**Background**

Molecular biology laboratories photograph stained gels under ultraviolet light, many times a day, in rooms that stay lit. They need a gel documentation darkroom: a benchtop cabinet with a UV transilluminator inside and a camera that a PC controls. A sheet-metal shop that also mills and turns will make 300 a year. It buys no moulds or press dies for this product, and assembles by hand.

**Goals**

- Photograph gels up to 230 x 180 mm, lit from below at 312 nm. No part of the gel gets less than 70% of the light at its centre, and the lamps' visible light is kept from the camera.
- Light other samples white from above, without lamp reflections on them in the picture.
- Hold at least five emission filters, selected from outside.
- Let a gloved user lay a wet gel from above, reaching no more than 50 mm into the cabinet.
- Need no more than 30 N for any routine movement.

**Constraints**

- Bench space when shut, cables included: 500 wide, 600 deep, 1000 mm high. Mass: 40 kg at most.
- UV goes off before the door's free edge has moved 5 mm. A deliberate override allows gel cutting with the door open, and ends when the door is shut.
- It stands unaided with everything open and a hand pressing on the sample area with 20 N.
- A 50 N push on top of the camera's support, from any side, bends nothing permanently.
- A 0.25 litre spill stays inside and away from live parts. Sample surfaces are wiped with water and 70% ethanol.
- Room at 15 to 40 °C; UV on for up to 10 minutes at a time.
- 230 V, 50 Hz, IEC 60320 C14 inlet; metal that a mains fault could reach is earthed.
- Given parts: USB camera, 44 mm square and 71.5 mm long, C-mount; 12 V motor zoom lens with M52 x 0.75 front; filters in M52 x 0.75 mounts.

The designer's answer:

**Where the camera and the gel go**

The gel has to lie flat and be seen squarely, so the lens looks straight down. I set the close-up lens 497 mm above the glass. Lens and camera take another 199 mm. If they stood inside the dark box, the walls would grow by about 200 mm, which is 1.56 m of perimeter x 0.2 m x 1.5 mm of steel, or 3.7 kg, and the camera would sit in air that the lamps warm. I put them on the roof, with only the lens barrel reaching through. The steel box is then 400 wide, 380 deep and 635 mm high on 10 mm feet, and the camera bracket ends at 849 mm.

A fixed UV table would be simplest, but the far edge of its window would lie 297 mm behind the front face, and the brief allows a reach of 50. So the table is a drawer on two 350 mm ball slides with 280 mm of travel. Pulled out, the window's rear edge is 17 mm behind the front face, with 294 mm of free height over it. The slides come with a rubber hold-in detent; I estimate 18 N to pull past it and about 4 N after that.

**Light from below**

The tubes' axes lie 29 mm under the gel. Treating each tube as a long line, its light falls off as h/(h² + x²). Three tubes 72 mm apart would leave the gaps with about two thirds of the light over a tube. Six 8 W tubes at 36 mm make the middle nearly even, and the front and rear edges of a 180 mm gel get about 80% of the centre. The corners get less, because the tube ends are near. A bare aluminium pan with 30 mm walls, and five ridges sloped at 20 degrees between the tubes, send back light that would be lost below. Painted steel would absorb much of it.

The window is UV-pass filter glass, 276 x 226 x 4 mm, showing 260 x 210. It lies flush in a stainless frame, with a 1.5 mm silicone joint round it, so nothing stands up at the glass to catch a gel or a cloth. A 20 N hand gives roughly 3P/2πt² x 3, about 2 MPa.

White light comes from LED bars on the side walls, centred at 340 mm. Traced to the lens, their mirror images fall 141 mm from the middle, outside the window's edge at 130. At 440 mm they would show in the picture.

**Filters in a flat space**

Six M52 filters in a sliding strip need about 330 mm of strip and sweep 600 mm; the cabinet is 397 inside. A wheel does it in 225 mm. Its axis is 84 mm from the lens, which leaves 18 mm between the lens body and the knob's skirt. The wheel's rim clears the side wall by 2 mm. One 16 mm aluminium head plate carries the lens opening and the wheel's bush, so the two axes can't drift apart. A sprung ball finds each position, and one to six engraved ticks name it.

The wheel and the lens opening share a dark bay under the roof. A bulkhead separates it from the louvred bay with the control board. A 276 x 262 mm hatch in the ceiling, with a screwed cover, gives access to the wheel.

**Door and interlock**

A pot magnet holds the door against 12 mm wide foam, squeezed from 6.4 to 4.5 mm, or 30%. The foam pushes with about 19,000 mm² x 3.5 kPa = 67 N at a mean lever of 204 mm, which is 37 N at the handle, 364 mm from the hinge. The switch plunger adds about 2 N. The magnet pulls with 65 N through the paint, so about 27 N opens the door.

A flush door switch could be held down with a finger. Mine has its plunger sunk in a 7 mm mouth, at least 2.5 mm below the bezel, and a 4 mm pin on the door reaches it. The plunger is fully out after 3 mm, when the door's free edge has moved 3.2 mm. The switch carries only 12 V; a relay breaks both mains cores to the lamps. A momentary button sets the override, and shutting the door clears it.

**Spills, heat and earth**

The table housing has closed walls, apart from a hooded mains inlet, and its fan breathes through the floor. The window frame's skirt overlaps the housing by 14 mm, so liquid runs down outside. With the table out it would land on the bench, so a rim 8 mm high stands on the frame. It encloses 314 x 274 mm, where 0.25 litre stands 3 mm deep, or 6 mm round the largest gel. The frame's corners are open, and lie outside the rim. Tack welds hold it without warping the 1 mm frame; silicone, sloped along its foot, seals it and lets a cloth get round. On the cabinet floor 0.25 litre stands 1.7 mm deep; the sealant in the corners is 3 mm high, and the table hangs 30 mm above the floor.

A vent would need a light trap, so the chamber has none. About 60 W leaves through 1 m² of wall. At 8 W/m²K on each face, the air settles some 15 K above the room. A thermostat on the lamp pan cuts the lamps at 60 °C, and the fan runs on.

Door, front panel, service panel, table housing and lamp pan each get their own earth lead, because paint and hinges are no reliable path.

**Making 300 a year**

Most panels are laser-cut and folded from 1.5 mm DC01 steel, with inside radii of one thickness, then welded and powder-coated. Threads and earth points are masked. The 2 mm front panel stays separate, on 14 studs, so its buttons are wired on the bench. The service panel is punched, since its louvres need a forming tool, which the shop or its supplier must already own. Pan and ridges are folded from 5052, which takes the bends. The window's rim is bent from 8 x 2 mm stainless strip, and its ends are butt-welded over their full height, since a spill can stand above the silicone. Wheel and head plate are milled, and knob, shaft, bush and filter rings are turned. Sealant is run in place. I buy slides, hinges, buttons, switch, magnet, tubes, holders, ballasts, fan and glass.

Assembly starts with pressing in the fasteners, welding, coating and sealing. Feet, bench brackets, head plate and bush follow, then the wheel through the hatch. Next come the LED bars, control board and cabinet wiring. The table is built complete with its slides and brackets, set on the floor's studs, nutted from inside and plugged in. Then come the front panel, ceiling cover, door, optics and service panel.

**Check against the brief**

- Gel size: the window takes it. With the lens pupil taken as 50 mm behind its front glass, a filter's 48 mm opening sees 48 x 557/74 = 360 mm, against a 292 mm diagonal. To be tested with the lens; the tips of the full window's corners may be shaded.
- 70% evenness: to be tested, at the corners above all. Reckoned with tubes 288 mm long, they get about 69% before the pan's reflections; if these don't lift them enough, a graded mesh must dim the window's middle.
- Blocking of the lamps' visible light, and light leaks: to be tested.
- White light without reflections: met for flat samples, by 11 mm at the window's edge. For domed shiny ones, polarising film on bars and lens has to be tried.
- Filters: met, six places. One filter is fitted; the user screws in the others.
- Reach: met, 17 mm.
- Force: to be tested. The table's 18 N is an estimate. The door's 27 N is the difference of larger forces, and foam that pushes 10% less would take it just past the limit of 30. The magnet then has to be a weaker one. The knob takes about 8 N, a button 5.5.
- Bench space: met, 410 x 484 x 849 mm, and about 445 x 530 x 875 with the lens and camera cables. The mains and PC leads have about 150 mm behind the cabinet to turn in.
- Mass: about 34 kg, estimated; to be weighed.
- Interlock: met, 3.2 mm. The override does let UV out of an open door, so the user needs a face shield. That guards only the wearer, so guarding others in the room is missed. Before release the product needs a removable UV-blocking polycarbonate screen over the pulled-out table, leaving room for the hands. Its height and slope, its hold on the table and its place when the table is in have to be worked out, and what passes round it has to be measured.
- Standing open: met. Table (55 N) and door (44 N) tip with about 15 N m about the front feet, and the hand adds 4; the rest holds with about 42. Roughly 100 N down on the table's handle would tip the cabinet, so nobody may lean on it. Someone will, so two brackets at the rear each take a 6 mm screw into the bench. With 400 N on the handle, half a person's weight, 113 + 15 - 42 = 86 N m over 380 mm lifts the rear with about 230 N. That is 115 N a bracket, and about 75 MPa in its 2 mm steel, which yields at 140 or more. The slides overlap by only 66 mm when the table is out, and before release they must be shown to withstand the same lean.
- Push on the camera: met. Rearward, 50 N x 188 mm over a 20 mm lever puts 470 N on the screws and about 110 MPa in the 2 mm foot, also below 140; sideways the lever is about 80 mm, so the screws take less. At 100 N rearward the foot would start to yield; forward the lever is 40 mm, so 100 N pulls no harder than this.
- Spill: met by the levels above, with the table in or out, to be confirmed with water. Round the largest gel the rim has 2 mm to spare, so a spill is wiped up before the table is moved.
- Ten minutes at 40 °C: to be tested. The air could reach 55 °C in a long run and the pan more, so the thermostat may cut in. If it does within the ten minutes, the lamp pan needs a stronger fan.
- Earth: provided, for the window frame only through its four screws; continuity is tested on every unit.
- Supply: met, a 230 V C14 inlet with a 2 A fuse, for 110 W or 0.5 A.
- Wiping: stainless steel and silicone withstand water and 70% ethanol; the filter glass's polish is to be tested with both.
- Given parts: the threads match; the camera's fixing holes and the lens body's size are assumed, and have to be confirmed by the buyer.

The model doesn't yet have the UV-blocking screen.

design.py (build123d, millimetres) builds the pieces and their assembly, and ends with product, the parts list, where each made piece names the folder of its shop programs. Its other words: bodies: what moves as one, the first standing still; joins: how the copies of a body hold; joints: a tree, each at 0 in the pose drawn; after: joints that move first; holds_by: the pair that keeps a setting, or hand, or load; loose: taken away before the rest moves; stops: copies that meet at the end of a range; followers: pushed along until they touch; springs: their two ends; order: each copy with the way it comes from, and how far; show: about six seconds of the product at work; window: a spring in windows of both bodies; prop: only held or worked on; pushed: stays until it is moved on; carries: the load of its use; yearly: how many are made in a year; spec: the ratings, loads, sizes and flows of such a product; harnesses: wires and cables with their ends, holds and runs, cut to length. Part 1 of 3:

FILE: design.py
"""Gel documentation darkroom with a pull-out UV table. The service side faces -y, the door +y."""
from math import cos, radians, sin, sqrt, tan

from build123d import *


# Cabinet
WIDTH, HEIGHT, FOOT = 400, 635, 10
DEPTH = 380
SHEET, THIN, THICK = 1.5, 1, 2  # every bend has an inside radius of one thickness
FIT, COAT = 0.4, 0.1  # play a side where one folded pan goes over another, and the room that powder takes on a face
TOP, MID, SIDE_X = FOOT + HEIGHT, DEPTH / 2, WIDTH / 2
INSIDE = WIDTH - 2 * SHEET
LENS_Y = MID
ROOF_LIP, LIP, BAY_LIP, DECK_LIP, BACK_LAP = 16, 20, 10, 25, 17
CEILING_Z, BULKHEAD_Y, LENS_OPENING = 466, 74, (160, 140)
HATCH, HATCH_Y, HATCH_LAP = (276, 262), 222, 17
BEAD, FLAT_BEAD = (6, 3), 1.5  # sealant
ARCH_SIDE, ARCH_TOP, ARCH_CORNER = 722, 735, 3
OPENING_W, OPENING_Z, OPENING_CORNER = 356, (35, 440), 3
BUTTON_PITCH, BUTTON_HOLE = 31, 19.4
BUTTON_X, BUTTON_Z, BUTTON_TRAVEL = -135, 525, 2
BENCH_FOOT, BENCH_X, BENCH_GAP, BENCH_HOLE = (40, 36, 34.5), 120, 0.5, 6.5  # the gap lets the bench screws draw the rubber feet down
CLEAR_M3, CLEAR_M4, CLEAR_M5, LOCK_WASHER_T, LUG_T = 3.4, 4.5, 5.5, 1, 0.8
STUD_HOLE, PANEL_PLAY = 6, 0.4  # M4 studs find their holes across bends and welds; play of a snap-in part in its coated cut-out

# Inside the bought buttons
CAP_COLLAR_R, CAP_COLLAR_Z, STEM, BUTTON_PLAY = 7.2, (-5, -4), (5, 2, 15), 0.1
RETURN_D, RETURN_WIRE, RETURN_L, LATCH_D, LATCH_WIRE, LATCH_L = 9, 0.7, 8, 3, 0.35, 9.5
RETURN_Z = CAP_COLLAR_Z[0] - RETURN_L
PAWL, PAWL_Y, PAWL_Z, PAWL_PIN, PAWL_TRAVEL, CAM_H = (11.5, 2.5, 4.5), 3.5, -18, 0.4, (-0.5, 1.3), 0.8
HEART, HEART_GUIDE = [(-0.2, 0.25), (1, 1.55), (0.3, 1.2), (0.2, 1.5)], [(0.6, 1.85), (0.8, 2.4), (0.4, 2.4)]  # across and along the stroke, from the pawl's pin

# Service panel
SEAM_Z, SEAM_GAP, PANEL_CORNER = 448, 0.5, 3
PANEL_H = TOP - SHEET - SEAM_Z
LOUVRE_L, LOUVRE_W, LOUVRE_H = 60, 9, 5
LOUVRE_PITCH, LOUVRE_GRID, LOUVRE_Z = (76, 20), (3, 2), 606
INLET_X, INLET_Z, INLET_WINDOW, INLET_CUT = -164, 577, (41, 75), (27.6, 31.6)
PORT_X, PORT_Z, PORT_WINDOW, PORT_SCREWS = 176, 568, (21, 96), 109
BLANK_Z, DSUB_Z, USB_Z, DSUB_SCREWS = 605, 566, 541.5, 25  # D-sub 9: screws 25 apart
LABEL_T, SERVICE_LABEL_Z = 0.2, 565

# Door
DOOR_W, DOOR_Z, DOOR_T = WIDTH, (12, 495), 20
DOOR_H, DOOR_MID = DOOR_Z[1] - DOOR_Z[0], sum(DOOR_Z) / 2
FACE_Y, DOOR_GAP = DEPTH + THICK, 4.5
LINER_Y = FACE_Y + DOOR_GAP
GASKET_T, GASKET_W, GASKET_INSIDE = 6.4, 12, (OPENING_W + 4, OPENING_Z[1] - OPENING_Z[0] + 4)
GASKET_RAIL = GASKET_INSIDE[0] + 2 * GASKET_W
HINGE_Z, HINGE_L, HINGE_SCREWS, LEAF_T, STRIP = (70, 238, 406), 40, 25, 4, (20, 404, 4)
HINGE_X, HINGE_Y = SIDE_X + LEAF_T, FACE_Y + DOOR_GAP / 2
HANDLE_SPAN, HANDLE_H, HANDLE_D, HANDLE_R, HANDLE_TAP = 96, 32, 8, 14, 12
HANDLE_X, HANDLE_PLATE, CATCH_X, CATCH_Z = -160, (130, 32), -166, 250
SWITCH_X, SWITCH_Z, SWITCH_BODY, PLUNGER_TRAVEL, OVERTRAVEL = -170, 478, 14, 3, 1.5
DOOR_PIN, PIN_HOLE, PIN_KNURL = (4, 10), 4.5, 4.75
PLUNGER_SUNK = DOOR_PIN[1] - SHEET - DOOR_GAP

# UV table
TABLE_W, TABLE_D, TABLE_H, TABLE_Z = 320, 280, 104, 42
WINDOW, GLASS_LAP, GLASS_T, FRAME_SKIRT = (260, 210), 8, 4, 16
PANE, PANE_CORNER = (WINDOW[0] + 2 * GLASS_LAP, WINDOW[1] + 2 * GLASS_LAP), 5
RIM_H, RIM_CORNER = 8, 8  # holds 0.25 litre round the largest gel
SEAL_BED, SEAL_JOINT, SEAL_RIM = 3, 1.5, 4.5  # silicone under the glass, between glass and frame, and beyond the glass under the frame
WELD_BUSH, WELD_BUSH_OFF, WELD_BUSH_PITCH, RETAINER_RIM = (5, GLASS_T + SEAL_BED - THIN), 8, 110, 21
PAN_Z, PAN_D, PAN_H, PAN_STANDOFF = TABLE_Z + 58, 224, 30, 4
PAN_W = TABLE_W - 2 * (SHEET + COAT + PAN_STANDOFF - THIN)
TUBES, TUBE_PITCH, TUBE_L, TUBE_D, TUBE_RISE = 6, 36, 288, 16, 16
HOLDER_X, HOLDER_FOOT = TUBE_L / 2 + 4.6, (5, 14)
RIDGE_L, RIDGE_LEG, RIDGE_SLOPE, RIDGE_TAB_X = 280, 12, 20, 80
BALLAST = (110, 30, 22)
FAN_X, FAN_Y, FAN_SCREWS, THERMOSTAT_SCREWS = 100, 90, 50, 24
BAFFLE_Y, BAFFLE_FOOT, PAN_VENT, OUTLET_VENT = LENS_Y + PAN_D / 2 - 2 * THIN, 16, (16, 10), (6, 18)
TABLE_INLET_X, TABLE_INLET_Z, HOOD, CORD_D = -100, TABLE_Z + 30, (90, 32, 10), 5.7
CLIP_X, CLIP_Z, CLIP_SLANT = 0, TABLE_Z + 38, 30
SLIDE_L, SLIDE_H, SLIDE_T, SLIDE_Z, TRAVEL = 350, 35, 12.7, TABLE_Z + 20, 280
NOSE_X, NOSE_PITCH, NOSE_R, NOSE_H = 6 - SLIDE_L / 2, 14, 2, 10  # two round noses at the rear end of the slide's inner member
BUMPER_D, BUMPER_H, BUMPER_POST, BUMPER_AHEAD = 12, 9, 3, 3.5  # the hold-in detent that they pass
RAIL_X, RAIL_FOOT, RAIL_H = TABLE_W / 2 + SLIDE_T + SHEET, 34, 68

# Optical head
PLATE_X, PLATE_Y, PLATE_T, LIGHT_HOLE = (-122, 62), (88, 232), 16, 58
PLATE_CORNER, PLATE_CHAMFER, HEAD_COUNTERBORE, PLATE_TAP = 6, 0.4, (9, 5.4), (11, 13.5)
HEAD_Z = TOP + PLATE_T
BRACKET_T, BRACKET_Y, BRACKET_W, BRACKET_H, BRACKET_FOOT = 2, 152, 76, 188, 60
WING_ANGLE, WING_TOP, WING_LOW, WING_KNEE = 72, 10, 60, 16
SLOT, SLOT_PITCH, SLOT_Z, WING_SLOT_U = (11.5, 16.5), (22, 33.5), 33, (12, 34)
TIE_HOLE, TIE_HOLE_PITCH, TIE_HOLE_Z = 5, (57, 21), 152
THUMB_X, THUMB_Y, PILLAR_H = 32.5, 112, 24
CAMERA_SCREW_Z = (819, 806)
CAMERA_W, CAMERA_H, CAMERA_Z = 44, 71.5, 770.5
SPACER = (25, 28, LENS_Y - CAMERA_W / 2 - BRACKET_Y)
SPACER_HOLES = [(z - sum(CAMERA_SCREW_Z) / 2, d) for z, d in zip(CAMERA_SCREW_Z, (CLEAR_M4, CLEAR_M3))]
LENS_FRONT_Z, CLOSE_UP_H, COLLAR_D, COLLAR_T = 649, 6, 74, 8  # the lens reaches through head plate and roof, close to the filter

# Filter wheel
WHEEL_ARM, POSITIONS = 84, 6
SKIRT_D, SKIRT_H, GRIP_D, KNOB_H = 66, 24, 45, 54
WHEEL_D, WHEEL_T, WHEEL_Z = 225, 6, TOP - 12
FILTER_THREAD, FILTER_PITCH, SEAT_D, HUB_COUNTERSINK = 52, 0.75, 54.5, 6.8  #.75
TICK, TICK_DEPTH, TICK_STEP, INDEX_R = (2, 7), 0.3, 5, (35, 39)
TICK_ANGLES = [90 + 360 / POSITIONS * i + TICK_STEP * (k - i / 2) for i in range(POSITIONS) for k in range(i + 1)]  # one to six ticks name the position
TICK_R = (SKIRT_D + TICK[0]) / 2 - TICK_DEPTH
BUSH_D, BUSH_FLANGE, BUSH_L, SHAFT_D, STUB_D = 14, (22, 1), PLATE_T + 2, 10, 8
HUB_D, HUB_T, HUB_SCREW_R, SPIGOT_L, STUB_L, CLIP_GROOVE = 28, 3.7, 10, 5, 15, (8, 1.05)
SET_SCREW_Z, SET_SCREW_SUNK, FLAT_R, FLAT_L = 11, 17, 3, 8
KNOB_Z, RECESS = HEAD_Z + BUSH_FLANGE[1], (26, 3)
DETENT_R, DETENT_HOLE, DETENT_DEPTH, DETENT_BORE, BALL_D = 25, 4, 3, (6.1, 14), 6
BALL_Z = KNOB_Z - sqrt(BALL_D**2 - DETENT_HOLE**2) / 2
SPRING_D, SPRING_WIRE, SPRING_FREE, SPRING_Z = 5.5, 0.6, 14.5, HEAD_Z - DETENT_BORE[1]
SPRING_L = round(BALL_Z - sqrt(BALL_D**2 - (SPRING_D - 2 * SPRING_WIRE)**2) / 2 - SPRING_Z, 1)  # the ball nests in the last coil
GROOVE_Z = KNOB_Z - WHEEL_Z - WHEEL_T
SHOULDER_Z, KNOB_BORE = GROOVE_Z + RECESS[1], RECESS[1] + STUB_L + 2
SHAFT_TIP = SHOULDER_Z + STUB_L

# Turned outlines, as (radius, z) from the free end; play comes off the shaft, and the bush and filter seats are set in retaining compound
STUB_R, JOURNAL_R, BUSH_R, SEAT_R = (STUB_D - 0.04) / 2, (SHAFT_D - 0.06) / 2, (BUSH_D - 0.05) / 2, (SEAT_D - 0.08) / 2
SHAFT_PROFILE = [(STUB_R - 0.5, SHAFT_TIP), (STUB_R, SHAFT_TIP - 0.5), (STUB_R, SHOULDER_Z), (JOURNAL_R, SHOULDER_Z), (JOURNAL_R, HUB_T), (HUB_D / 2, HUB_T)]
SPIGOT_PROFILE = [(STUB_R - 0.5, -SPIGOT_L), (STUB_R, 0.5 - SPIGOT_L), (STUB_R, 0), (HUB_D / 2, 0)]
BUSH_PROFILE = [(BUSH_R - 0.5, -BUSH_L), (BUSH_R, 1 - BUSH_L), (BUSH_R, 0), (BUSH_FLANGE[0] / 2, 0), (BUSH_FLANGE[0] / 2, BUSH_FLANGE[1])]
KNOB_PROFILE = [(GRIP_D / 2 - 2, KNOB_H), (GRIP_D / 2, KNOB_H - 2), (GRIP_D / 2, SKIRT_H), (SKIRT_D / 2 - 1, SKIRT_H),
                (SKIRT_D / 2, SKIRT_H - 1), (SKIRT_D / 2, 0.5), (SKIRT_D / 2 - 0.5, 0)]

# Boards
PCB_T, BOARD, BOARD_STANDOFF, BOARD_Y, BOARD_Z = 1.6, (64, 130), 16, 2, 474
BOARD_HOLES = [(8, 5), (50, 5), (8, 54), (8, 124), (50, 124), (50, 80)]
BAR, BAR_Z, BAR_STANDOFF, BAR_HOLES = (16, 240), 340, 6, (-100, 0, 100)  # so low on the walls that their mirror images miss the window

UP, DOWN, RIGHT, LEFT, FRONT, REAR = (0, 0, 1), (0, 0, -1), (1, 0, 0), (-1, 0, 0), (0, 1, 0), (0, -1, 0)
ON, UNDER = (Align.CENTER, Align.CENTER, Align.MIN), (Align.CENTER, Align.CENTER, Align.MAX)
ONWARD = (Align.CENTER, Align.MIN, Align.MIN)
BOTH = (1, -1)
CUT = Mode.SUBTRACT


def at(x, y, z, normal=UP, along=None):
    """A place whose z axis is normal and whose x axis is along."""
    return Plane((x, y, z), x_dir=along or (FRONT if normal[0] else RIGHT), z_dir=normal).location


def behind(seats, grip):
    """The far side of a joint, where its nut sits."""
    return [seat * Pos(0, 0, -grip) * Rot(180, 0, 0) for seat in seats]


# Where the pieces stand
RIGHT_SIDE, LEFT_SIDE = (at(s * SIDE_X, MID, (FOOT + TOP - ROOF_LIP) / 2, (-s, 0, 0)) for s in BOTH)
ROOF, CEILING, FLOOR = at(0, MID, TOP, DOWN, LEFT), at(0, MID, CEILING_Z, DOWN, LEFT), at(0, MID, FOOT)
BULKHEAD = at(0, BULKHEAD_Y, (CEILING_Z + TOP - SHEET) / 2, REAR)
COVER = at(0, HATCH_Y, CEILING_Z - SHEET, DOWN)
DECK_CORNERS = [home * Rot(0, 0, turn) for home in (FLOOR, CEILING) for turn in (0, 180)]
PANEL = at(0, 0, SEAM_Z + PANEL_H / 2, REAR)
INLET, INLET_PLATE = at(INLET_X, 0, INLET_Z, REAR), at(INLET_X + 7, 0, INLET_Z, FRONT, LEFT)
PORT_PLATE = at(PORT_X, SHEET, PORT_Z, REAR)
BENCH_BRACKETS = [at(s * BENCH_X, -SHEET - BENCH_FOOT[1] / 2, BENCH_GAP) for s in BOTH]
FRONT_PANEL = at(0, DEPTH, 0, FRONT, LEFT)
DOOR, LINER = at(0, LINER_Y + DOOR_T, DOOR_MID, REAR), at(0, LINER_Y, DOOR_MID, FRONT, LEFT)
TABLE, PAN, FRAME = at(0, LENS_Y, TABLE_Z), at(0, LENS_Y, PAN_Z), at(0, LENS_Y, TABLE_Z + TABLE_H, DOWN)
GLASS_Z = TABLE_Z + TABLE_H
RETAINER = at(0, LENS_Y, GLASS_Z - GLASS_T - SEAL_BED, DOWN)
RAILS = [at(s * (RAIL_X - RAIL_FOOT / 2), MID, FOOT + SHEET, UP, (s, 0, 0)) for s in BOTH]
SLIDES = [at(s * TABLE_W / 2, MID, SLIDE_Z, (s, 0, 0)) for s in BOTH]
BUMPER = Pos(NOSE_X + BUMPER_AHEAD, 0, SLIDE_T - 1.5 - BUMPER_H)
TUBE_Y = [LENS_Y + (i - (TUBES - 1) / 2) * TUBE_PITCH for i in range(TUBES)]
TUBE_Z = PAN_Z + THIN + TUBE_RISE
HOLDERS = [at(s * HOLDER_X, y, PAN_Z + THIN, UP, (s, 0, 0)) for y in TUBE_Y for s in BOTH]
RIDGES = [at(0, y + TUBE_PITCH / 2, PAN_Z + THIN) for y in TUBE_Y[:-1]]
BALLASTS = [at(0, y + TUBE_PITCH / 2, PAN_Z, DOWN, LEFT) for y in TUBE_Y[::2]]
TABLE_REAR = LENS_Y - TABLE_D / 2
FAN, THERMOSTAT = at(FAN_X, FAN_Y, TABLE_Z + SHEET), at(0, LENS_Y + TUBE_PITCH, PAN_Z, DOWN)
BAFFLE = at(0, BAFFLE_Y - BAFFLE_FOOT / 2, TABLE_Z + SHEET)
TABLE_INLET = at(TABLE_INLET_X, TABLE_REAR, TABLE_INLET_Z, REAR)
CORD_CLIP = at(CLIP_X, TABLE_REAR, CLIP_Z, REAR) * Rot(0, 0, CLIP_SLANT)
TABLE_PLUG = TABLE_INLET * Pos(0, 5.5, 3)
DRIP_HOOD = at(TABLE_INLET_X + 15, TABLE_REAR - HOOD[1] / 2, TABLE_INLET_Z + 32, DOWN)
HANDLES = [at(HANDLE_X, LINER_Y + DOOR_T, CATCH_Z, FRONT, UP), at(0, LENS_Y + TABLE_D / 2, TABLE_Z + 55, FRONT)]
HANDLE_PLATES = [handle * Pos(0, 0, -t - THICK) for handle, t in zip(HANDLES, (THIN, SHEET))]
GASKETS = [at(s * (GASKET_INSIDE[0] + GASKET_W) / 2, LINER_Y, sum(OPENING_Z) / 2, REAR, UP) for s in BOTH]
GASKET_RAILS = [at(0, LINER_Y, (sum(OPENING_Z) + s * (GASKET_INSIDE[1] + GASKET_W)) / 2, REAR) for s in BOTH]
HINGES = [at(HINGE_X, HINGE_Y, z) for z in HINGE_Z]
HINGE_STRIP = at(SIDE_X - SHEET, DEPTH - 2 * SHEET - STRIP[0] / 2, HINGE_Z[1], LEFT)
BUTTONS = [at(BUTTON_X + i * BUTTON_PITCH, FACE_Y, BUTTON_Z, FRONT) for i in (1, 0, -1)]  # white light, override, UV
RETURN_SEAT, LATCH_SEAT = Pos(0, 0, RETURN_Z), at(-LATCH_L / 2, PAWL_Y, PAWL_Z, RIGHT)  # in a button
SWITCH, CATCH = at(SWITCH_X, FACE_Y, SWITCH_Z, FRONT), at(CATCH_X, FACE_Y, CATCH_Z, FRONT)
HEAD, BRACKET, BRACKET_BASE = at(0, LENS_Y, TOP), at(0, BRACKET_Y, HEAD_Z, REAR), at(0, BRACKET_Y - BRACKET_T, HEAD_Z)
WHEEL, KNOB = at(-WHEEL_ARM, LENS_Y, WHEEL_Z), at(-WHEEL_ARM, LENS_Y, KNOB_Z)
FILTER_SEATS = [WHEEL * seat for seat in PolarLocations(WHEEL_ARM, POSITIONS)]
DETENT = at(-WHEEL_ARM - DETENT_R, LENS_Y, SPRING_Z)
CONTROL = at(SIDE_X - BOARD_STANDOFF, BOARD_Y, BOARD_Z, LEFT)
BARS = [at(s * (SIDE_X - BAR_STANDOFF), LENS_Y, BAR_Z, (-s, 0, 0), (0, 0, s)) for s in BOTH]
GROMMETS = [at(s * 140, 38, CEILING_Z) for s in BOTH] + [at(120, BULKHEAD_Y, 590, FRONT)]
GLAND = at(100, 28, CEILING_Z)
TIE_MOUNTS = [at(-70, BULKHEAD_Y - SHEET, 520, REAR), at(70, BULKHEAD_Y - SHEET, 520, REAR),
              at(-70, BULKHEAD_Y - SHEET, 490, REAR), at(70, BULKHEAD_Y - SHEET, 490, REAR),
              at(-60, BULKHEAD_Y, 540, FRONT, LEFT), at(-165, 150, CEILING_Z, UP, FRONT)]

FERRITE, USB_PLUG = at(-82, 110, 730, (-0.4, 0, 1), FRONT), at(-140, 30, TOP + 4, LEFT)

# Screw seats: the face under each head, z pointing out of the work
ROOF_SEATS = [at(x, -SHEET, TOP - 9.5, REAR) for x in (-165, 0)]
CEILING_SEATS = [at(s * 121, -SHEET, SEAM_Z + 6.5, REAR) for s in BOTH]
INLET_SEATS = [at(-135, -SHEET, 560, REAR)]
PANEL_SEATS = ROOF_SEATS + CEILING_SEATS + INLET_SEATS
PORT_SEATS = [at(PORT_X, -SHEET, PORT_Z + s * PORT_SCREWS / 2, REAR) for s in BOTH]
POSTS = [at(PORT_X, 0, DSUB_Z + s * DSUB_SCREWS / 2, REAR) for s in BOTH]
FOOT_SEATS = [at(s * (SIDE_X - 13), y, FOOT - 4, DOWN) for s in BOTH for y in (25, DEPTH - 20)]
BENCH_SEATS = [at(s * BENCH_X + k * 12, -SHEET - THICK, FOOT + 14, REAR) for s in BOTH for k in BOTH]
RAIL_STUDS = [at(s * (RAIL_X - 24), y, FOOT) for s in BOTH for y in (30, DEPTH - 30)]
RAIL_NUTS = [stud * Pos(0, 0, 2 * SHEET) for stud in RAIL_STUDS]
COVER_SEATS = [COVER * seat * Pos(0, 0, THIN) for seat in GridLocations(HATCH[0] + HATCH_LAP, HATCH[1] / 2 - 6, 2, 3)]
OUTER_SEATS = [slide * Pos(x, 0, SLIDE_T - 1.5) * Rot(180, 0, 0) for slide in SLIDES for x in (-155, 155)]
INNER_SEATS = [slide * Pos(x, 0, 1.5) for slide in SLIDES for x in (-100, 100)]
PAN_SEATS = [at(s * TABLE_W / 2, LENS_Y + k * 2 * TUBE_PITCH, PAN_Z + PAN_H / 2, (s, 0, 0)) for s in BOTH for k in BOTH]
FRAME_SEATS = [at(s * (TABLE_W / 2 + FIT + THIN), LENS_Y + k * 50, GLASS_Z - 10, (s, 0, 0)) for s in BOTH for k in BOTH]
RETAINER_SEATS = [RETAINER * Pos(s * x, s * y, THICK) for s in BOTH
                  for x, y in [(PANE[0] / 2 + WELD_BUSH_OFF, 0)] + [(k * WELD_BUSH_PITCH, PANE[1] / 2 + WELD_BUSH_OFF) for k in (-1, 0, 1)]]
RIDGE_SEATS = [ridge * Pos(s * RIDGE_TAB_X, s * TUBE_PITCH / 2, THIN) for ridge in RIDGES for s in BOTH]
BALLAST_SEATS = [ballast * Pos(s * (BALLAST[0] / 2 + 5), 0, 2) for ballast in BALLASTS for s in BOTH]
THERMOSTAT_SEATS, CLIP_SEATS = [THERMOSTAT * Pos(s * THERMOSTAT_SCREWS / 2, 0, THIN) for s in BOTH], [CORD_CLIP * Pos(0, 0, SHEET)]
FAN_SEATS = behind([FAN * corner for corner in GridLocations(FAN_SCREWS, FAN_SCREWS, 2, 2)], SHEET)
PULL_SEATS, GRIP_SEATS = (behind([handle * Pos(s * HANDLE_SPAN / 2, 0) for s in BOTH], t + THICK) for handle, t in zip(HANDLES, (THIN, SHEET)))
JAMB_SEATS, LEAF_SEATS = ([at(HINGE_X, HINGE_Y + way * HINGE_SCREWS / 2, z + s * HINGE_SCREWS / 2, RIGHT) for z in HINGE_Z for s in BOTH]
                          for way in (-1, 1))
LINER_SEATS = [at(-DOOR_W / 2, LINER_Y + DOOR_T / 2, z, LEFT) for z in HINGE_Z]
HEAD_SEATS = [at(x, y, HEAD_Z - HEAD_COUNTERBORE[1]) for x, y in ((-108, 102), (-108, 220), (48, 170), (48, 220))]
THUMB_SEATS = [at(s * THUMB_X, THUMB_Y, HEAD_Z + BRACKET_T) for s in BOTH]
PILLAR = at(0, THUMB_Y, HEAD_Z + BRACKET_T)
CAMERA_SEATS = [at(0, BRACKET_Y - BRACKET_T, z, REAR) for z in CAMERA_SCREW_Z]
HEAD_SCREWS = [seat * Pos(0, 0, LOCK_WASHER_T) for seat in HEAD_SEATS]  # their serrated washers bond the head plate to the roof
HUB_SEATS = behind([WHEEL * seat for seat in PolarLocations(HUB_SCREW_R, 3)], 0)
BOARD_SEATS = [CONTROL * Pos(u, -v, PCB_T) for u, v in BOARD_HOLES]
BAR_SEATS = [bar * Pos(0, y, PCB_T) for bar in BARS for y in BAR_HOLES]
JAMB_STUDS = [at(s * (SIDE_X - 12), FACE_Y, z, REAR) for s in BOTH for z in (100, 250, 400, 590)]
ARCH_STUDS, LINTEL_STUDS, SILL_STUDS = ([at(s * x, FACE_Y, z, REAR) for s in BOTH] for x, z in ((70, TOP - 9.5), (90, CEILING_Z - 14), (90, FOOT + 14)))
FRONT_STUDS = JAMB_STUDS + ARCH_STUDS + LINTEL_STUDS + SILL_STUDS
FRONT_NUTS, CATCH_NUT = [stud * Pos(0, 0, THICK + SHEET) for stud in FRONT_STUDS], behind([CATCH], THICK)

# Earth points, each with its sheet's thickness: a stud, a serrated washer on bare metal, a lug or tab, and a nut
BONDS = {**{f"to {name}": (at(x, y, CEILING_Z - SHEET), SHEET)
            for name, x, y in (("inlet", -105, 30), ("table", 50, 30), ("panel", -40, 30), ("front", 170, 310))},
         "to door": (at(SIDE_X, 335, 390, LEFT), SHEET), "door": (at(150, LINER_Y + SHEET, 280, REAR, UP), SHEET),
         "panel": (at(0, -SHEET, SERVICE_LABEL_Z, FRONT, LEFT), SHEET), "front": (at(50, FACE_Y, 490, REAR), THICK),
         "table": (at(TABLE_INLET_X - 25, LENS_Y - 2 * TUBE_PITCH + 22, TABLE_Z), SHEET), "pan": (at(-110, LENS_Y - TUBE_PITCH, PAN_Z + THIN, DOWN), THIN)}
EARTH_STUDS = {name: stud for name, (stud, t) in BONDS.items()}
LOCK_WASHERS = {name: stud * Pos(0, 0, t) for name, (stud, t) in BONDS.items()}
EARTH_NUTS = {name: washer * Pos(0, 0, LOCK_WASHER_T + LUG_T) for name, washer in LOCK_WASHERS.items()}
EARTH_TABS = {name: LOCK_WASHERS[name] * Pos(0, 0, LOCK_WASHER_T) for name in ("door", "panel", "front")}  # on what comes off, the lead plugs on
CEILING_BONDS = list(BONDS)[:4]

# Self-clinching fasteners: the hole that each takes, and those pressed into each sheet
CLINCH_HOLE = {"Clinch nut M4": 5.4, "Clinch nut M3": 4.2, "Stud": 4, "Earth stud": 4, "Board standoff": 4.2, "Bar standoff": 4.2,
               "Pan standoff": 7.1, "Door pin": PIN_HOLE}
BAR_FEET = [seat * Pos(0, 0, -PCB_T - BAR_STANDOFF) for seat in BAR_SEATS]
PRESSED = {
    "Right side-1": {"Earth stud": [EARTH_STUDS["to door"]], "Bar standoff": BAR_FEET[:3],
                     "Board standoff": [seat * Pos(0, 0, -PCB_T - BOARD_STANDOFF) for seat in BOARD_SEATS]},
    "Left side-1": {"Bar standoff": BAR_FEET[3:]},
    "Floor-1": {"Clinch nut M4": behind(FOOT_SEATS, 4 + SHEET) + behind(BENCH_SEATS, THICK + 2 * SHEET), "Stud": RAIL_STUDS},
    "Roof-1": {"Clinch nut M4": behind(ROOF_SEATS, 2 * SHEET) + behind(HEAD_SEATS, PLATE_T - HEAD_COUNTERBORE[1] + SHEET)},
    "Service panel-1": {"Earth stud": [EARTH_STUDS["panel"]]},
    "Ceiling-1": {"Clinch nut M4": behind(CEILING_SEATS, 2 * SHEET) + behind(COVER_SEATS, THIN + SHEET),
                  "Earth stud": [EARTH_STUDS[name] for name in CEILING_BONDS]},
    "Inlet plate-1": {"Clinch nut M4": behind(INLET_SEATS, 2 * SHEET)},
    "Connector plate-1": {"Clinch nut M3": behind(PORT_SEATS, 2 * SHEET)},
    "Front panel-1": {"Stud": FRONT_STUDS, "Earth stud": [EARTH_STUDS["front"]]},
    "Door liner-1": {"Clinch nut M4": behind(LEAF_SEATS, LEAF_T + THIN + FIT + SHEET) + behind(LINER_SEATS, THIN + FIT + SHEET),
                     "Earth stud": [EARTH_STUDS["door"]], "Door pin": [at(SWITCH_X, LINER_Y + SHEET, SWITCH_Z, REAR)]},
    "Slide bracket-1": {"Clinch nut M4": behind(OUTER_SEATS[:2], 1.5 + SHEET)},
    "Slide bracket-2": {"Clinch nut M4": behind(OUTER_SEATS[2:], 1.5 + SHEET)},
    "Table housing-1": {"Clinch nut M4": behind(INNER_SEATS, 1.5 + SHEET) + behind(FRAME_SEATS, THIN + FIT + SHEET) + behind(CLIP_SEATS, 2 * SHEET),
                        "Earth stud": [EARTH_STUDS["table"]]},
    "Lamp pan-1": {"Pan standoff": [seat * Pos(0, 0, -SHEET - COAT - PAN_STANDOFF) for seat in PAN_SEATS], "Earth stud": [EARTH_STUDS["pan"]],
                   "Clinch nut M3": behind(RIDGE_SEATS + THERMOSTAT_SEATS, 2 * THIN) + behind(BALLAST_SEATS, 2 + THIN)}}


# Features
def holes(home, places, d, reach=6):
    """Round holes through the piece that stands at home."""
    with Locations(*[home.inverse() * place for place in places]):
        Cylinder(d / 2, 2 * reach, mode=CUT)


def cutouts(home, places, w, h):
    with Locations(*[home.inverse() * place for place in places]):
        Box(w, h, 8, mode=CUT)


def clinch_holes(home, sheet):
    for fastener, places in PRESSED[sheet].items():
        holes(home, places, CLINCH_HOLE[fastener], 2)


def bend(length, t, angle=90):
    """The curved metal of a bend that starts on the x axis and runs toward +y."""
    with BuildPart() as curve:
        with BuildSketch(Plane.XZ):
            Rectangle(length, t, align=(Align.CENTER, Align.MIN))
        revolve(axis=Axis((0, 0, 2 * t), RIGHT), revolution_arc=angle)
    return curve.part


def past_bend(t, angle=90):
    return Pos(0, 0, 2 * t) * Rot(angle, 0, 0) * Pos(0, 0, -2 * t)


def tray(w, d, t, **flanges):
    """A sheet of w x d outside, with flanges (height, length) folded up at its edges N, S, E and W."""
    lost = {side: 2 * t * (side in flanges) for side in "NSEW"}
    flat_w, flat_d = w - lost["E"] - lost["W"], d - lost["N"] - lost["S"]
    with BuildPart() as sheet:
        with Locations(((lost["W"] - lost["E"]) / 2, (lost["S"] - lost["N"]) / 2)):
            Box(flat_w, flat_d, t, align=ON)
        for side, (height, length) in flanges.items():
            reach, span = (d, flat_w) if side in "NS" else (w, flat_d)
            edge = Rot(0, 0, 90 * "NWSE".index(side)) * Pos(0, reach / 2 - 2 * t)
            add(edge * bend(min(length, span), t))
            with Locations(edge * past_bend(t)):
                Box(length, height - 2 * t, t, align=ONWARD)
    return sheet.part


def pan(w, d, t, height):
    """A tray whose four flanges close at the corners."""
    long, short = (height, w - 2 * t - 0.4), (height, d - 2 * t - 0.4)
    return tray(w, d, t, N=long, S=long, E=short, W=short)


def deck(rear=DECK_LIP):
    """Floor and ceiling fit between the sides and their lips."""
    side, between_lips = (DECK_LIP, DEPTH - 7), WIDTH - 2 * LIP - 0.6
    return tray(INSIDE, DEPTH, SHEET, N=(DECK_LIP, between_lips), S=(rear, between_lips), E=side, W=side)


def turned(*profile):
    """A solid of revolution about z from its (radius, z) corners."""
    with BuildPart() as body:
        with BuildSketch(Plane.XZ):
            Polygon(*profile, align=None)
        revolve(axis=Axis.Z)
    return body.part


def hexagon(across, height, z=0):
    with BuildPart() as prism:
        with BuildSketch(Plane.XY.offset(z)):
            RegularPolygon(across / 2, 6, major_radius=False)
        extrude(amount=height)
    return prism.part


def round_pane(beyond):
    """The outline that stands so far outside the glass."""
    return PANE[0] + 2 * beyond, PANE[1] + 2 * beyond, PANE_CORNER + beyond


# Cabinet
def side_wall(home, studs, name):
    """The rear lip takes the back's spot welds, and is cut narrow beside the sockets."""
    height = HEIGHT - ROOF_LIP
    with BuildPart() as side:
        add(tray(DEPTH, height, SHEET, E=(LIP, height), W=(LIP, height)))
        cutouts(home, [at(0, 0, (CEILING_Z + TOP) / 2, REAR)], WIDTH - 2 * BAY_LIP, TOP - CEILING_Z)
        holes(home, studs, STUD_HOLE)
        clinch_holes(home, name)
    return side.part


def make_left_side():
    return side_wall(LEFT_SIDE, JAMB_STUDS[4:], "Left side-1")


def make_right_side():
    with BuildPart() as side:
        add(side_wall(RIGHT_SIDE, JAMB_STUDS[:4], "Right side-1"))
        holes(RIGHT_SIDE, JAMB_SEATS, CLEAR_M4)
    return side.part


def make_hinge_strip():
    # Takes the hinges' screws, and spreads the load of the door's stop along the wall
    with BuildPart() as strip:
        Box(*STRIP, align=ON)
        holes(HINGE_STRIP, JAMB_SEATS, 4, 12)  # M4
    return strip.part


def make_roof():
    with BuildPart() as roof:
        add(pan(WIDTH, DEPTH, SHEET, ROOF_LIP))
        holes(ROOF, [HEAD], LIGHT_HOLE + 2)
        holes(ROOF, [HEAD * Pos(-WHEEL_ARM, 0)], HUB_D + 4)
        holes(ROOF, ARCH_STUDS, STUD_HOLE)
        clinch_holes(ROOF, "Roof-1")
    return roof.part


def make_floor():
    with BuildPart() as floor:
        add(deck())
        holes(FLOOR, SILL_STUDS, STUD_HOLE)
        clinch_holes(FLOOR, "Floor-1")
    return floor.part


def make_ceiling():
    with BuildPart() as ceiling:
        add(deck(CEILING_Z - SEAM_Z + BACK_LAP))
        with BuildSketch(), Locations((0, HATCH_Y - MID)):
            RectangleRounded(*HATCH, 10)
        extrude(amount=SHEET, mode=CUT)
        holes(CEILING, LINTEL_STUDS, STUD_HOLE)
        holes(CEILING, GROMMETS[:2], 12)
        holes(CEILING, [GLAND], 12.3)
        clinch_holes(CEILING, "Ceiling-1")
    return ceiling.part


def make_ceiling_cover():
    """Comes off from the chamber, and opens the way to the filter wheel and to the back of the front panel."""
    with BuildPart() as cover:
        with BuildSketch():
            RectangleRounded(HATCH[0] + 2 * HATCH_LAP, HATCH[1] + 2 * HATCH_LAP, PANEL_CORNER)
            with Locations((0, HATCH_Y - LENS_Y)):
                RectangleRounded(*LENS_OPENING, 10, mode=CUT)
        extrude(amount=THIN)
        holes(COVER, COVER_SEATS, CLEAR_M4)
    return cover.part


def make_bulkhead():
    """Keeps the light of the louvres out of the chamber."""
    with BuildPart() as bulkhead:
        add(pan(INSIDE, TOP - SHEET - CEILING_Z, SHEET, ROOF_LIP))
        holes(BULKHEAD, GROMMETS[2:], 12)
    return bulkhead.part


def make_corner_seal(hand):
    """Black sealant in a corner of floor or ceiling, against light and spills."""
    with BuildPart() as seal:
        for reach, z, height in ((SHEET + BEAD[0], SHEET, BEAD[1]), (2 * SHEET, 0, SHEET)):
            with BuildSketch(Plane.XY.offset(z)):
                RectangleRounded(INSIDE, DEPTH - 2 * SHEET, SHEET)
                with Locations((hand * SIDE_X, MID)):
                    Rectangle(2 * (LIP + BEAD[1]), 2 * reach, mode=Mode.INTERSECT)
            extrude(amount=height)
        add(deck(), mode=CUT)
    return seal.part


def make_roof_seal():
    """Black sealant inside a front corner of the roof."""
    with BuildPart() as seal:
        with Locations((INSIDE / 2, MID - SHEET, SHEET)):
            Box(BEAD[0], BEAD[0], ROOF_LIP - SHEET, align=(Align.MAX, Align.MAX, Align.MIN))
        add(pan(WIDTH, DEPTH, SHEET, ROOF_LIP), mode=CUT)
    return Pos(-INSIDE / 2, SHEET - MID) * seal.part


def make_bulkhead_seal():
    """A bead of black sealant round the bulkhead's dark side, struck flat to clear the filter wheel."""
    height = TOP - SHEET - CEILING_Z
    with BuildPart() as seal:
        with BuildSketch() as bead:
            Rectangle(INSIDE, height)
            fillet(bead.vertices().group_by(Axis.Y)[-1], SHEET)
            RectangleRounded(INSIDE - 2 * BEAD[0], height - 2 * BEAD[0], BEAD[1], mode=CUT)
        extrude(amount=FLAT_BEAD)
    return seal.part


def make_back():
    with BuildPart() as back:
        Box(INSIDE, SEAM_Z - SEAM_GAP - FOOT, SHEET, align=ONWARD)
        holes(at(0, 0, FOOT, REAR), BENCH_SEATS, CLEAR_M4)
    return back.part


def make_bench_bracket():
    """Holds the cabinet's rear down when someone leans on the pulled-out table."""
    width, depth, height = BENCH_FOOT
    with BuildPart() as bracket:
        add(tray(width, depth, THICK, N=(height, width)))
        holes(BENCH_BRACKETS[0], BENCH_SEATS[:2], CLEAR_M4)
        holes(BENCH_BRACKETS[0], BENCH_BRACKETS[:1], BENCH_HOLE)
    return bracket.part


def louvre_form():
    """The room that a louvre's tool sweeps: open along -y, falling to the other three sides."""
    with BuildPart() as form:
        with BuildSketch(Plane.YZ):
            Polygon((-LOUVRE_W / 2, 0), (LOUVRE_W / 2, 0), (-LOUVRE_W / 2, LOUVRE_H), align=None)
        extrude(amount=LOUVRE_L / 2, both=True)
        with BuildSketch(Plane.XZ):
            Trapezoid(LOUVRE_L, LOUVRE_H, 45, align=(Align.CENTER, Align.MIN))
        extrude(amount=LOUVRE_W / 2, both=True, mode=Mode.INTERSECT)
    return form.part


def make_service_panel():
    middle = PANEL.position.Z
    with BuildPart() as panel:
        with BuildSketch() as outline:
            Rectangle(INSIDE, PANEL_H)
            fillet(outline.vertices().group_by(Axis.Y)[-1], PANEL_CORNER)
            with Locations((INLET_X, INLET_Z - middle)):
                RectangleRounded(*INLET_WINDOW, PANEL_CORNER, mode=CUT)
            with Locations((PORT_X, PORT_Z - middle)):
                SlotOverall(PORT_WINDOW[1], PORT_WINDOW[0], rotation=90, mode=CUT)
        extrude(amount=SHEET)
        for lift, mode in ((SHEET, Mode.ADD), (0, CUT)):
            with Locations((0, LOUVRE_Z - middle, lift)), GridLocations(*LOUVRE_PITCH, *LOUVRE_GRID):
                add(louvre_form(), mode=mode)
        holes(PANEL, PANEL_SEATS, CLEAR_M4)
        holes(PANEL, PORT_SEATS, CLEAR_M3)
        clinch_holes(PANEL, "Service panel-1")
    return panel.part


def make_inlet_plate():
    width, rise, drop = 62, 44, INLET_Z - CEILING_Z
    with BuildPart() as plate:
        with Locations((0, (rise - drop) / 2)):
            add(tray(width, rise + drop, SHEET, S=(LIP, width)))
        cutouts(INLET_PLATE, [INLET], *INLET_CUT)
        clinch_holes(INLET_PLATE, "Inlet plate-1")
    return plate.part


def make_connector_plate():
    with BuildPart() as plate:
        with BuildSketch():
            RectangleRounded(PORT_WINDOW[0] + 6, PORT_SCREWS + 12, 2)
            with Locations((0, BLANK_Z - PORT_Z)):
                Circle(9.5 / 2, mode=CUT)
            with Locations((0, DSUB_Z - PORT_Z)):
                RectangleRounded(11.4, 20.5, 2, mode=CUT)  # D-sub, shell size E, mounted from behind
                SlotCenterToCenter(DSUB_SCREWS, 3.2, rotation=90, mode=CUT)
            with Locations((0.9, USB_Z - PORT_Z)):
                Rectangle(11.8, 12.8, mode=CUT)  # USB-B
        extrude(amount=SHEET)
        clinch_holes(PORT_PLATE, "Connector plate-1")
    return plate.part


def make_front_panel():
    with BuildPart() as panel:
        with BuildSketch() as outline:
            with BuildLine():
                Polyline((-SIDE_X, ARCH_SIDE), (-SIDE_X, FOOT), (SIDE_X, FOOT), (SIDE_X, ARCH_SIDE))
                ThreePointArc((SIDE_X, ARCH_SIDE), (0, ARCH_TOP), (-SIDE_X, ARCH_SIDE))
            make_face()
            fillet(outline.vertices(), ARCH_CORNER)
            with Locations((0, sum(OPENING_Z) / 2)):
                RectangleRounded(OPENING_W, OPENING_Z[1] - OPENING_Z[0], OPENING_CORNER, mode=CUT)
            with Locations((-CATCH_X + 6, CATCH_Z)):
                RectangleRounded(36, 40, 8)  # lug for the magnet
        extrude(amount=THICK)
        holes(FRONT_PANEL, BUTTONS, BUTTON_HOLE)
        holes(FRONT_PANEL, [CATCH], CLEAR_M4)
        cutouts(FRONT_PANEL, [SWITCH], SWITCH_BODY + PANEL_PLAY, SWITCH_BODY + PANEL_PLAY)
        clinch_holes(FRONT_PANEL, "Front panel-1")
    return panel.part


def make_label(w, h):
    with BuildPart() as label:
        with BuildSketch():
            RectangleRounded(w, h, 2.5)
        extrude(amount=LABEL_T)
    return label.part


def make_rating_label():
    return make_label(65, 38)


def make_service_label():
    return make_label(79, 39)


def make_serial_label():
    return make_label(60, 15)


def make_warning_label():
    with BuildPart() as label:
        with BuildSketch() as sign:
            RegularPolygon(13, 3, rotation=90)
            fillet(sign.vertices(), 1)
        extrude(amount=LABEL_T)
    return label.part


# Door
def make_door():
    with BuildPart() as door:
        add(pan(DOOR_W, DOOR_H, THIN, DOOR_T))
        holes(DOOR, PULL_SEATS + LEAF_SEATS + LINER_SEATS, CLEAR_M4, 12)
    return door.part


def make_door_liner():
    with BuildPart() as liner:
        add(pan(DOOR_W - 2 * (THIN + FIT), DOOR_H - 2 * (THIN + FIT), SHEET, DOOR_T - 2.5))
        clinch_holes(LINER, "Door liner-1")
    return liner.part


def make_door_gasket(length):
    """Self-adhesive strip of soft EPDM foam, about 3.5 kPa, drawn at its free thickness; the shut door squeezes it by 30%."""
    with BuildPart() as strip:
        Box(length, GASKET_W, GASKET_T, align=ON)
    return strip.part


def make_handle_plate():
    """Backs the thin sheet under a handle's feet."""
    with BuildPart() as plate:
        with BuildSketch():
            RectangleRounded(*HANDLE_PLATE, PANEL_CORNER)
            with GridLocations(HANDLE_SPAN, 0, 2, 1):
                Circle(CLEAR_M4 / 2, mode=CUT)
        extrude(amount=THICK)
    return plate.part


def make_handle():
    x = HANDLE_SPAN / 2
    with BuildPart() as handle:
        with BuildLine(Plane.XZ):
            FilletPolyline((-x, 0), (-x, HANDLE_H), (x, HANDLE_H), (x, 0), radius=HANDLE_R)
        with BuildSketch():
            with Locations((-x, 0)):
                Circle(HANDLE_D / 2)
        sweep()
        with GridLocations(HANDLE_SPAN, 0, 2, 1):
            Cylinder(2, HANDLE_TAP, align=ON, mode=CUT)
    return handle.part


# UV table
def make_slide_bracket():
    with BuildPart() as bracket:
        add(tray(RAIL_FOOT, SLIDE_L, SHEET, E=(RAIL_H, SLIDE_L)))
        holes(RAILS[0], INNER_SEATS[:2], 9, 15)  # for the key
        holes(RAILS[0], RAIL_STUDS[:2], STUD_HOLE)  # play to set the slides parallel
        clinch_holes(RAILS[0], "Slide bracket-1")
    return bracket.part


def make_table_housing():
    """Spills run down closed walls: air comes in and goes out through the floor."""
    with BuildPart() as housing:
        add(pan(TABLE_W, TABLE_D, SHEET, TABLE_H - 2 * THIN))
        holes(TABLE, PAN_SEATS + GRIP_SEATS, CLEAR_M4)
        holes(TABLE, FAN_SEATS, CLEAR_M5)
        cutouts(TABLE, [FAN * slot for slot in GridLocations(8, 0, 7, 1)], OUTLET_VENT[0], 40)
        cutouts(TABLE, [at(0, BAFFLE_Y + 4 + OUTLET_VENT[1] / 2, TABLE_Z) * slot for slot in GridLocations(12, 0, 24, 1)], *OUTLET_VENT)
        cutouts(TABLE, [TABLE_INLET], *INLET_CUT)
        clinch_holes(TABLE, "Table housing-1")
    return housing.part


def make_air_baffle():
    """Shuts the way under the lamp pan, so that the fan's air rises behind it and crosses the tubes."""
    width = TABLE_W - 4 * SHEET
    return tray(width, BAFFLE_FOOT, SHEET, N=(PAN_Z - TABLE_Z - SHEET - FIT, width))


def make_drip_hood():
    """Seam-welded to the table's rear wall, over the inlet and its plug."""
    width, depth, lip = HOOD
    side = (lip, depth - 4 * SHEET)
    return tray(width, depth, SHEET, N=(lip, width - 4 * SHEET), E=side, W=side)


def make_lamp_pan():
    """Its four walls are the side and end reflectors; the long ones are slotted for the air."""
    with BuildPart() as reflector:
        add(pan(PAN_W, PAN_D, THIN, PAN_H))
        cutouts(PAN, [at(0, LENS_Y + s * PAN_D / 2, PAN_Z + 12, FRONT) * slot for s in BOTH for slot in GridLocations(24, 0, 12, 1)], *PAN_VENT)
        cutouts(PAN, HOLDERS, HOLDER_FOOT[0] + 0.2, HOLDER_FOOT[1] + 0.2)
        clinch_holes(PAN, "Lamp pan-1")
    return reflector.part


def make_reflector_ridge():
    """An inverted V between two tubes, with a screw tab on each side."""
    slope = radians(RIDGE_SLOPE)
    root = RIDGE_LEG * cos(slope) + 3 * THIN * sin(slope)
    leg = Pos(0, -root) * past_bend(THIN, RIDGE_SLOPE)
    with BuildPart() as ridge:
        for half in (Rot(0, 0, 0), Rot(0, 0, 180)):
            with Locations(half * Pos(-RIDGE_TAB_X, -root)):
                Box(12, 10, THIN, align=(Align.CENTER, Align.MAX, Align.MIN))
                add(bend(12, THIN, RIDGE_SLOPE))
            with Locations(half * leg):
                Box(RIDGE_L, RIDGE_LEG, THIN, align=ONWARD)
        with Locations(leg * Pos(0, RIDGE_LEG, THIN) * Rot(0, 180, 0)):
            add(bend(RIDGE_L, THIN, 2 * RIDGE_SLOPE))
        holes(RIDGES[0], RIDGE_SEATS[:2], CLEAR_M3)
    return ridge.part

def make_window_frame():
    with BuildPart() as frame:
        add(pan(TABLE_W + 2 * (THIN + FIT), TABLE_D + 2 * (THIN + FIT), THIN, FRAME_SKIRT))
        with BuildSketch():
            RectangleRounded(*round_pane(SEAL_JOINT))
        extrude(amount=THIN, mode=CUT)
        holes(FRAME, FRAME_SEATS, CLEAR_M4)
    return frame.part


def rim_outline(within):
    """The outline that lies so far inside the rim's outer face; the rim stands on the frame's flat, inside its folds."""
    return TABLE_W - 2 - 2 * within, TABLE_D - 2 - 2 * within, RIM_CORNER - within


def make_window_rim():
    """Keeps a spill on the table; bent from strip and tack-welded to the frame from outside."""
    with BuildPart() as rim:
        with BuildSketch():
            RectangleRounded(*rim_outline(0))
            RectangleRounded(*rim_outline(THICK), mode=CUT)
        extrude(amount=RIM_H)
    return rim.part


def make_rim_seal():
    """Black silicone along the rim's foot, sloped so that a cloth gets round."""
    with BuildPart() as seal:
        with BuildSketch():
            RectangleRounded(*rim_outline(THICK))
        extrude(amount=BEAD[1])
        for z, width in ((0, BEAD[1]), (BEAD[1], 0.5)):
            with BuildSketch(Plane.XY.offset(z)):
                RectangleRounded(*rim_outline(THICK + width))
        loft(mode=CUT)
    return seal.part


def make_window_seal():
    """Black silicone, run in round the glass and struck off level with glass and frame."""
    with BuildPart() as seal:
        for beyond, height in ((SEAL_RIM, WELD_BUSH[1]), (SEAL_JOINT, SEAL_BED + GLASS_T)):
            with BuildSketch():
                RectangleRounded(*round_pane(beyond))
                RectangleRounded(*WINDOW, OPENING_CORNER, mode=CUT)
            extrude(amount=height)
        with Locations((0, 0, SEAL_BED)):
            add(make_window(), mode=CUT)
    return seal.part


def make_window_retainer():
    with BuildPart() as retainer:
        with BuildSketch():
            RectangleRounded(WINDOW[0] + 2 * RETAINER_RIM, WINDOW[1] + 2 * RETAINER_RIM, PANE_CORNER)
            RectangleRounded(*WINDOW, OPENING_CORNER, mode=CUT)
        extrude(amount=THICK)
        holes(RETAINER, RETAINER_SEATS, CLEAR_M3)
    return retainer.part


def make_window():
    """The excitation filter: it passes the tubes' UV and stops their visible light."""
    with BuildPart() as window:
        with BuildSketch():
            RectangleRounded(*PANE, PANE_CORNER)
        extrude(amount=GLASS_T)
    return window.part


# Optical head
def make_head_plate():
    """Holds the lens axis and the wheel's axis in one piece."""
    with BuildPart() as plate:
        with BuildSketch():
            with Locations((sum(PLATE_X) / 2, sum(PLATE_Y) / 2 - LENS_Y)):
                RectangleRounded(PLATE_X[1] - PLATE_X[0], PLATE_Y[1] - PLATE_Y[0], PLATE_CORNER)
            Circle(LIGHT_HOLE / 2, mode=CUT)
            with Locations((-WHEEL_ARM, 0)):
                Circle(BUSH_D / 2, mode=CUT)
        extrude(amount=PLATE_T)
        chamfer(plate.faces().sort_by(Axis.Z)[-1].outer_wire().edges(), PLATE_CHAMFER)
        with Locations(HEAD.inverse() * DETENT):
            Cylinder(DETENT_BORE[0] / 2, DETENT_BORE[1], align=ON, mode=CUT)
        with Locations(*[(seat.position.X, seat.position.Y - LENS_Y, PLATE_T) for seat in HEAD_SEATS]):
            CounterBoreHole(CLEAR_M4 / 2, HEAD_COUNTERBORE[0] / 2, HEAD_COUNTERBORE[1])
        with Locations((0, THUMB_Y - LENS_Y, PLATE_T)), GridLocations(THUMB_X, 0, 3, 1):
            CounterBoreHole(4.2 / 2, 2.5, *PLATE_TAP)  # M5
        with BuildSketch(Plane.XY.offset(PLATE_T)), Locations((-WHEEL_ARM, sum(INDEX_R) / 2)):
            SlotCenterToCenter(INDEX_R[1] - INDEX_R[0], TICK[0], rotation=90)  # index for the knob's ticks
        extrude(amount=-TICK_DEPTH, mode=CUT)
    return plate.part


def make_camera_bracket():
    t = BRACKET_T
    flat = BRACKET_W - 4 * t * tan(radians(WING_ANGLE / 2))
    rows = [SLOT_Z + i * SLOT_PITCH[1] for i in range(4)]
    with BuildPart() as wing:
        with BuildSketch():
            Polygon((0, 0), (BRACKET_H, 0), (BRACKET_H, WING_TOP), (WING_KNEE, WING_LOW), (0, WING_LOW), align=None)
            with Locations(*[(z, WING_SLOT_U[0]) for z in rows], *[(z, WING_SLOT_U[1]) for z in rows[:2]]):
                Rectangle(SLOT[1], SLOT[0], mode=CUT)
        extrude(amount=t)
    with BuildPart() as bracket:
        edge = Pos(-flat / 2, 0) * Rot(0, 0, 90)
        add(edge * Pos(BRACKET_H / 2, 0) * bend(BRACKET_H, t, WING_ANGLE))
        add(edge * past_bend(t, WING_ANGLE) * wing.part)
        mirror(about=Plane.YZ)
        with BuildSketch():
            Rectangle(flat, BRACKET_H, align=(Align.CENTER, Align.MIN))
            with Locations((0, rows[1])), GridLocations(*SLOT_PITCH, 3, 3):
                Rectangle(*SLOT, mode=CUT)
            with Locations((0, TIE_HOLE_Z)), GridLocations(*TIE_HOLE_PITCH, 2, 2):
                Rectangle(TIE_HOLE, TIE_HOLE, mode=CUT)
        extrude(amount=t)
        holes(BRACKET, CAMERA_SEATS[:1], CLEAR_M4)
        holes(BRACKET, CAMERA_SEATS[1:], CLEAR_M3)
    return bracket.part


def make_bracket_foot():
    # Welded to the bracket's web and to both wings
    depth, heel = BRACKET_FOOT - BRACKET_T, BRACKET_W - 2 * BRACKET_T * tan(radians(WING_ANGLE / 2)) - FIT
    with BuildPart() as foot:
        with BuildSketch() as outline:
            Trapezoid(heel + 2 * depth / tan(radians(WING_ANGLE)), depth, WING_ANGLE, align=(Align.CENTER, Align.MAX))
            fillet(outline.vertices(), 3)
        extrude(amount=BRACKET_T)
        holes(BRACKET_BASE, THUMB_SEATS + [PILLAR], CLEAR_M5 + 1)  # play to centre the image
    return foot.part


def make_camera_spacer():
    with BuildPart() as spacer:
        Box(*SPACER, align=ON)
        for y, d in SPACER_HOLES:
            with Locations((0, y)):
                Hole(d / 2)
    return spacer.part


def make_light_collar():
    """Drawn at its free thickness; the zoom lens's body squeezes it."""
    return make_sleeve(LIGHT_HOLE, COLLAR_D, COLLAR_T)


def make_filter_wheel():
    """Countersunk screws draw it to its angle on the shaft's hub."""
    with BuildPart() as wheel:
        Cylinder(WHEEL_D / 2, WHEEL_T, align=ON)
        Hole(STUB_D / 2)
        with PolarLocations(WHEEL_ARM, POSITIONS):
            Hole(SEAT_D / 2)
        with Locations(at(0, 0, 0, DOWN)), PolarLocations(HUB_SCREW_R, 3):
            CounterSinkHole(CLEAR_M3 / 2, HUB_COUNTERSINK / 2, counter_sink_angle=90)
    return wheel.part


def make_filter_ring():
    """A filter in its mount screws into it from below, with one hand."""
    return make_sleeve(FILTER_THREAD, 2 * SEAT_R, WHEEL_T)  # M52 x 0.75


def make_wheel_bush():
    return turned((SHAFT_D / 2, -BUSH_L), *BUSH_PROFILE, (SHAFT_D / 2, BUSH_FLANGE[1]))


def make_wheel_shaft():
    with BuildPart() as shaft:
        add(turned((0, SHAFT_TIP), *SHAFT_PROFILE, *SPIGOT_PROFILE[::-1], (0, -SPIGOT_L)))
        with Locations((0, 0, GROOVE_Z)):
            add(make_sleeve(CLIP_GROOVE[0], SHAFT_D, CLIP_GROOVE[1]), mode=CUT)  # DIN 6799
        with PolarLocations(HUB_SCREW_R, 3):
            Hole(1.5)  # M3
        with Locations((0, FLAT_R, GROOVE_Z + SET_SCREW_Z)):
            Box(STUB_D, 2, FLAT_L, align=(Align.CENTER, Align.MIN, Align.CENTER), mode=CUT)  # flat for the set screw
    return shaft.part
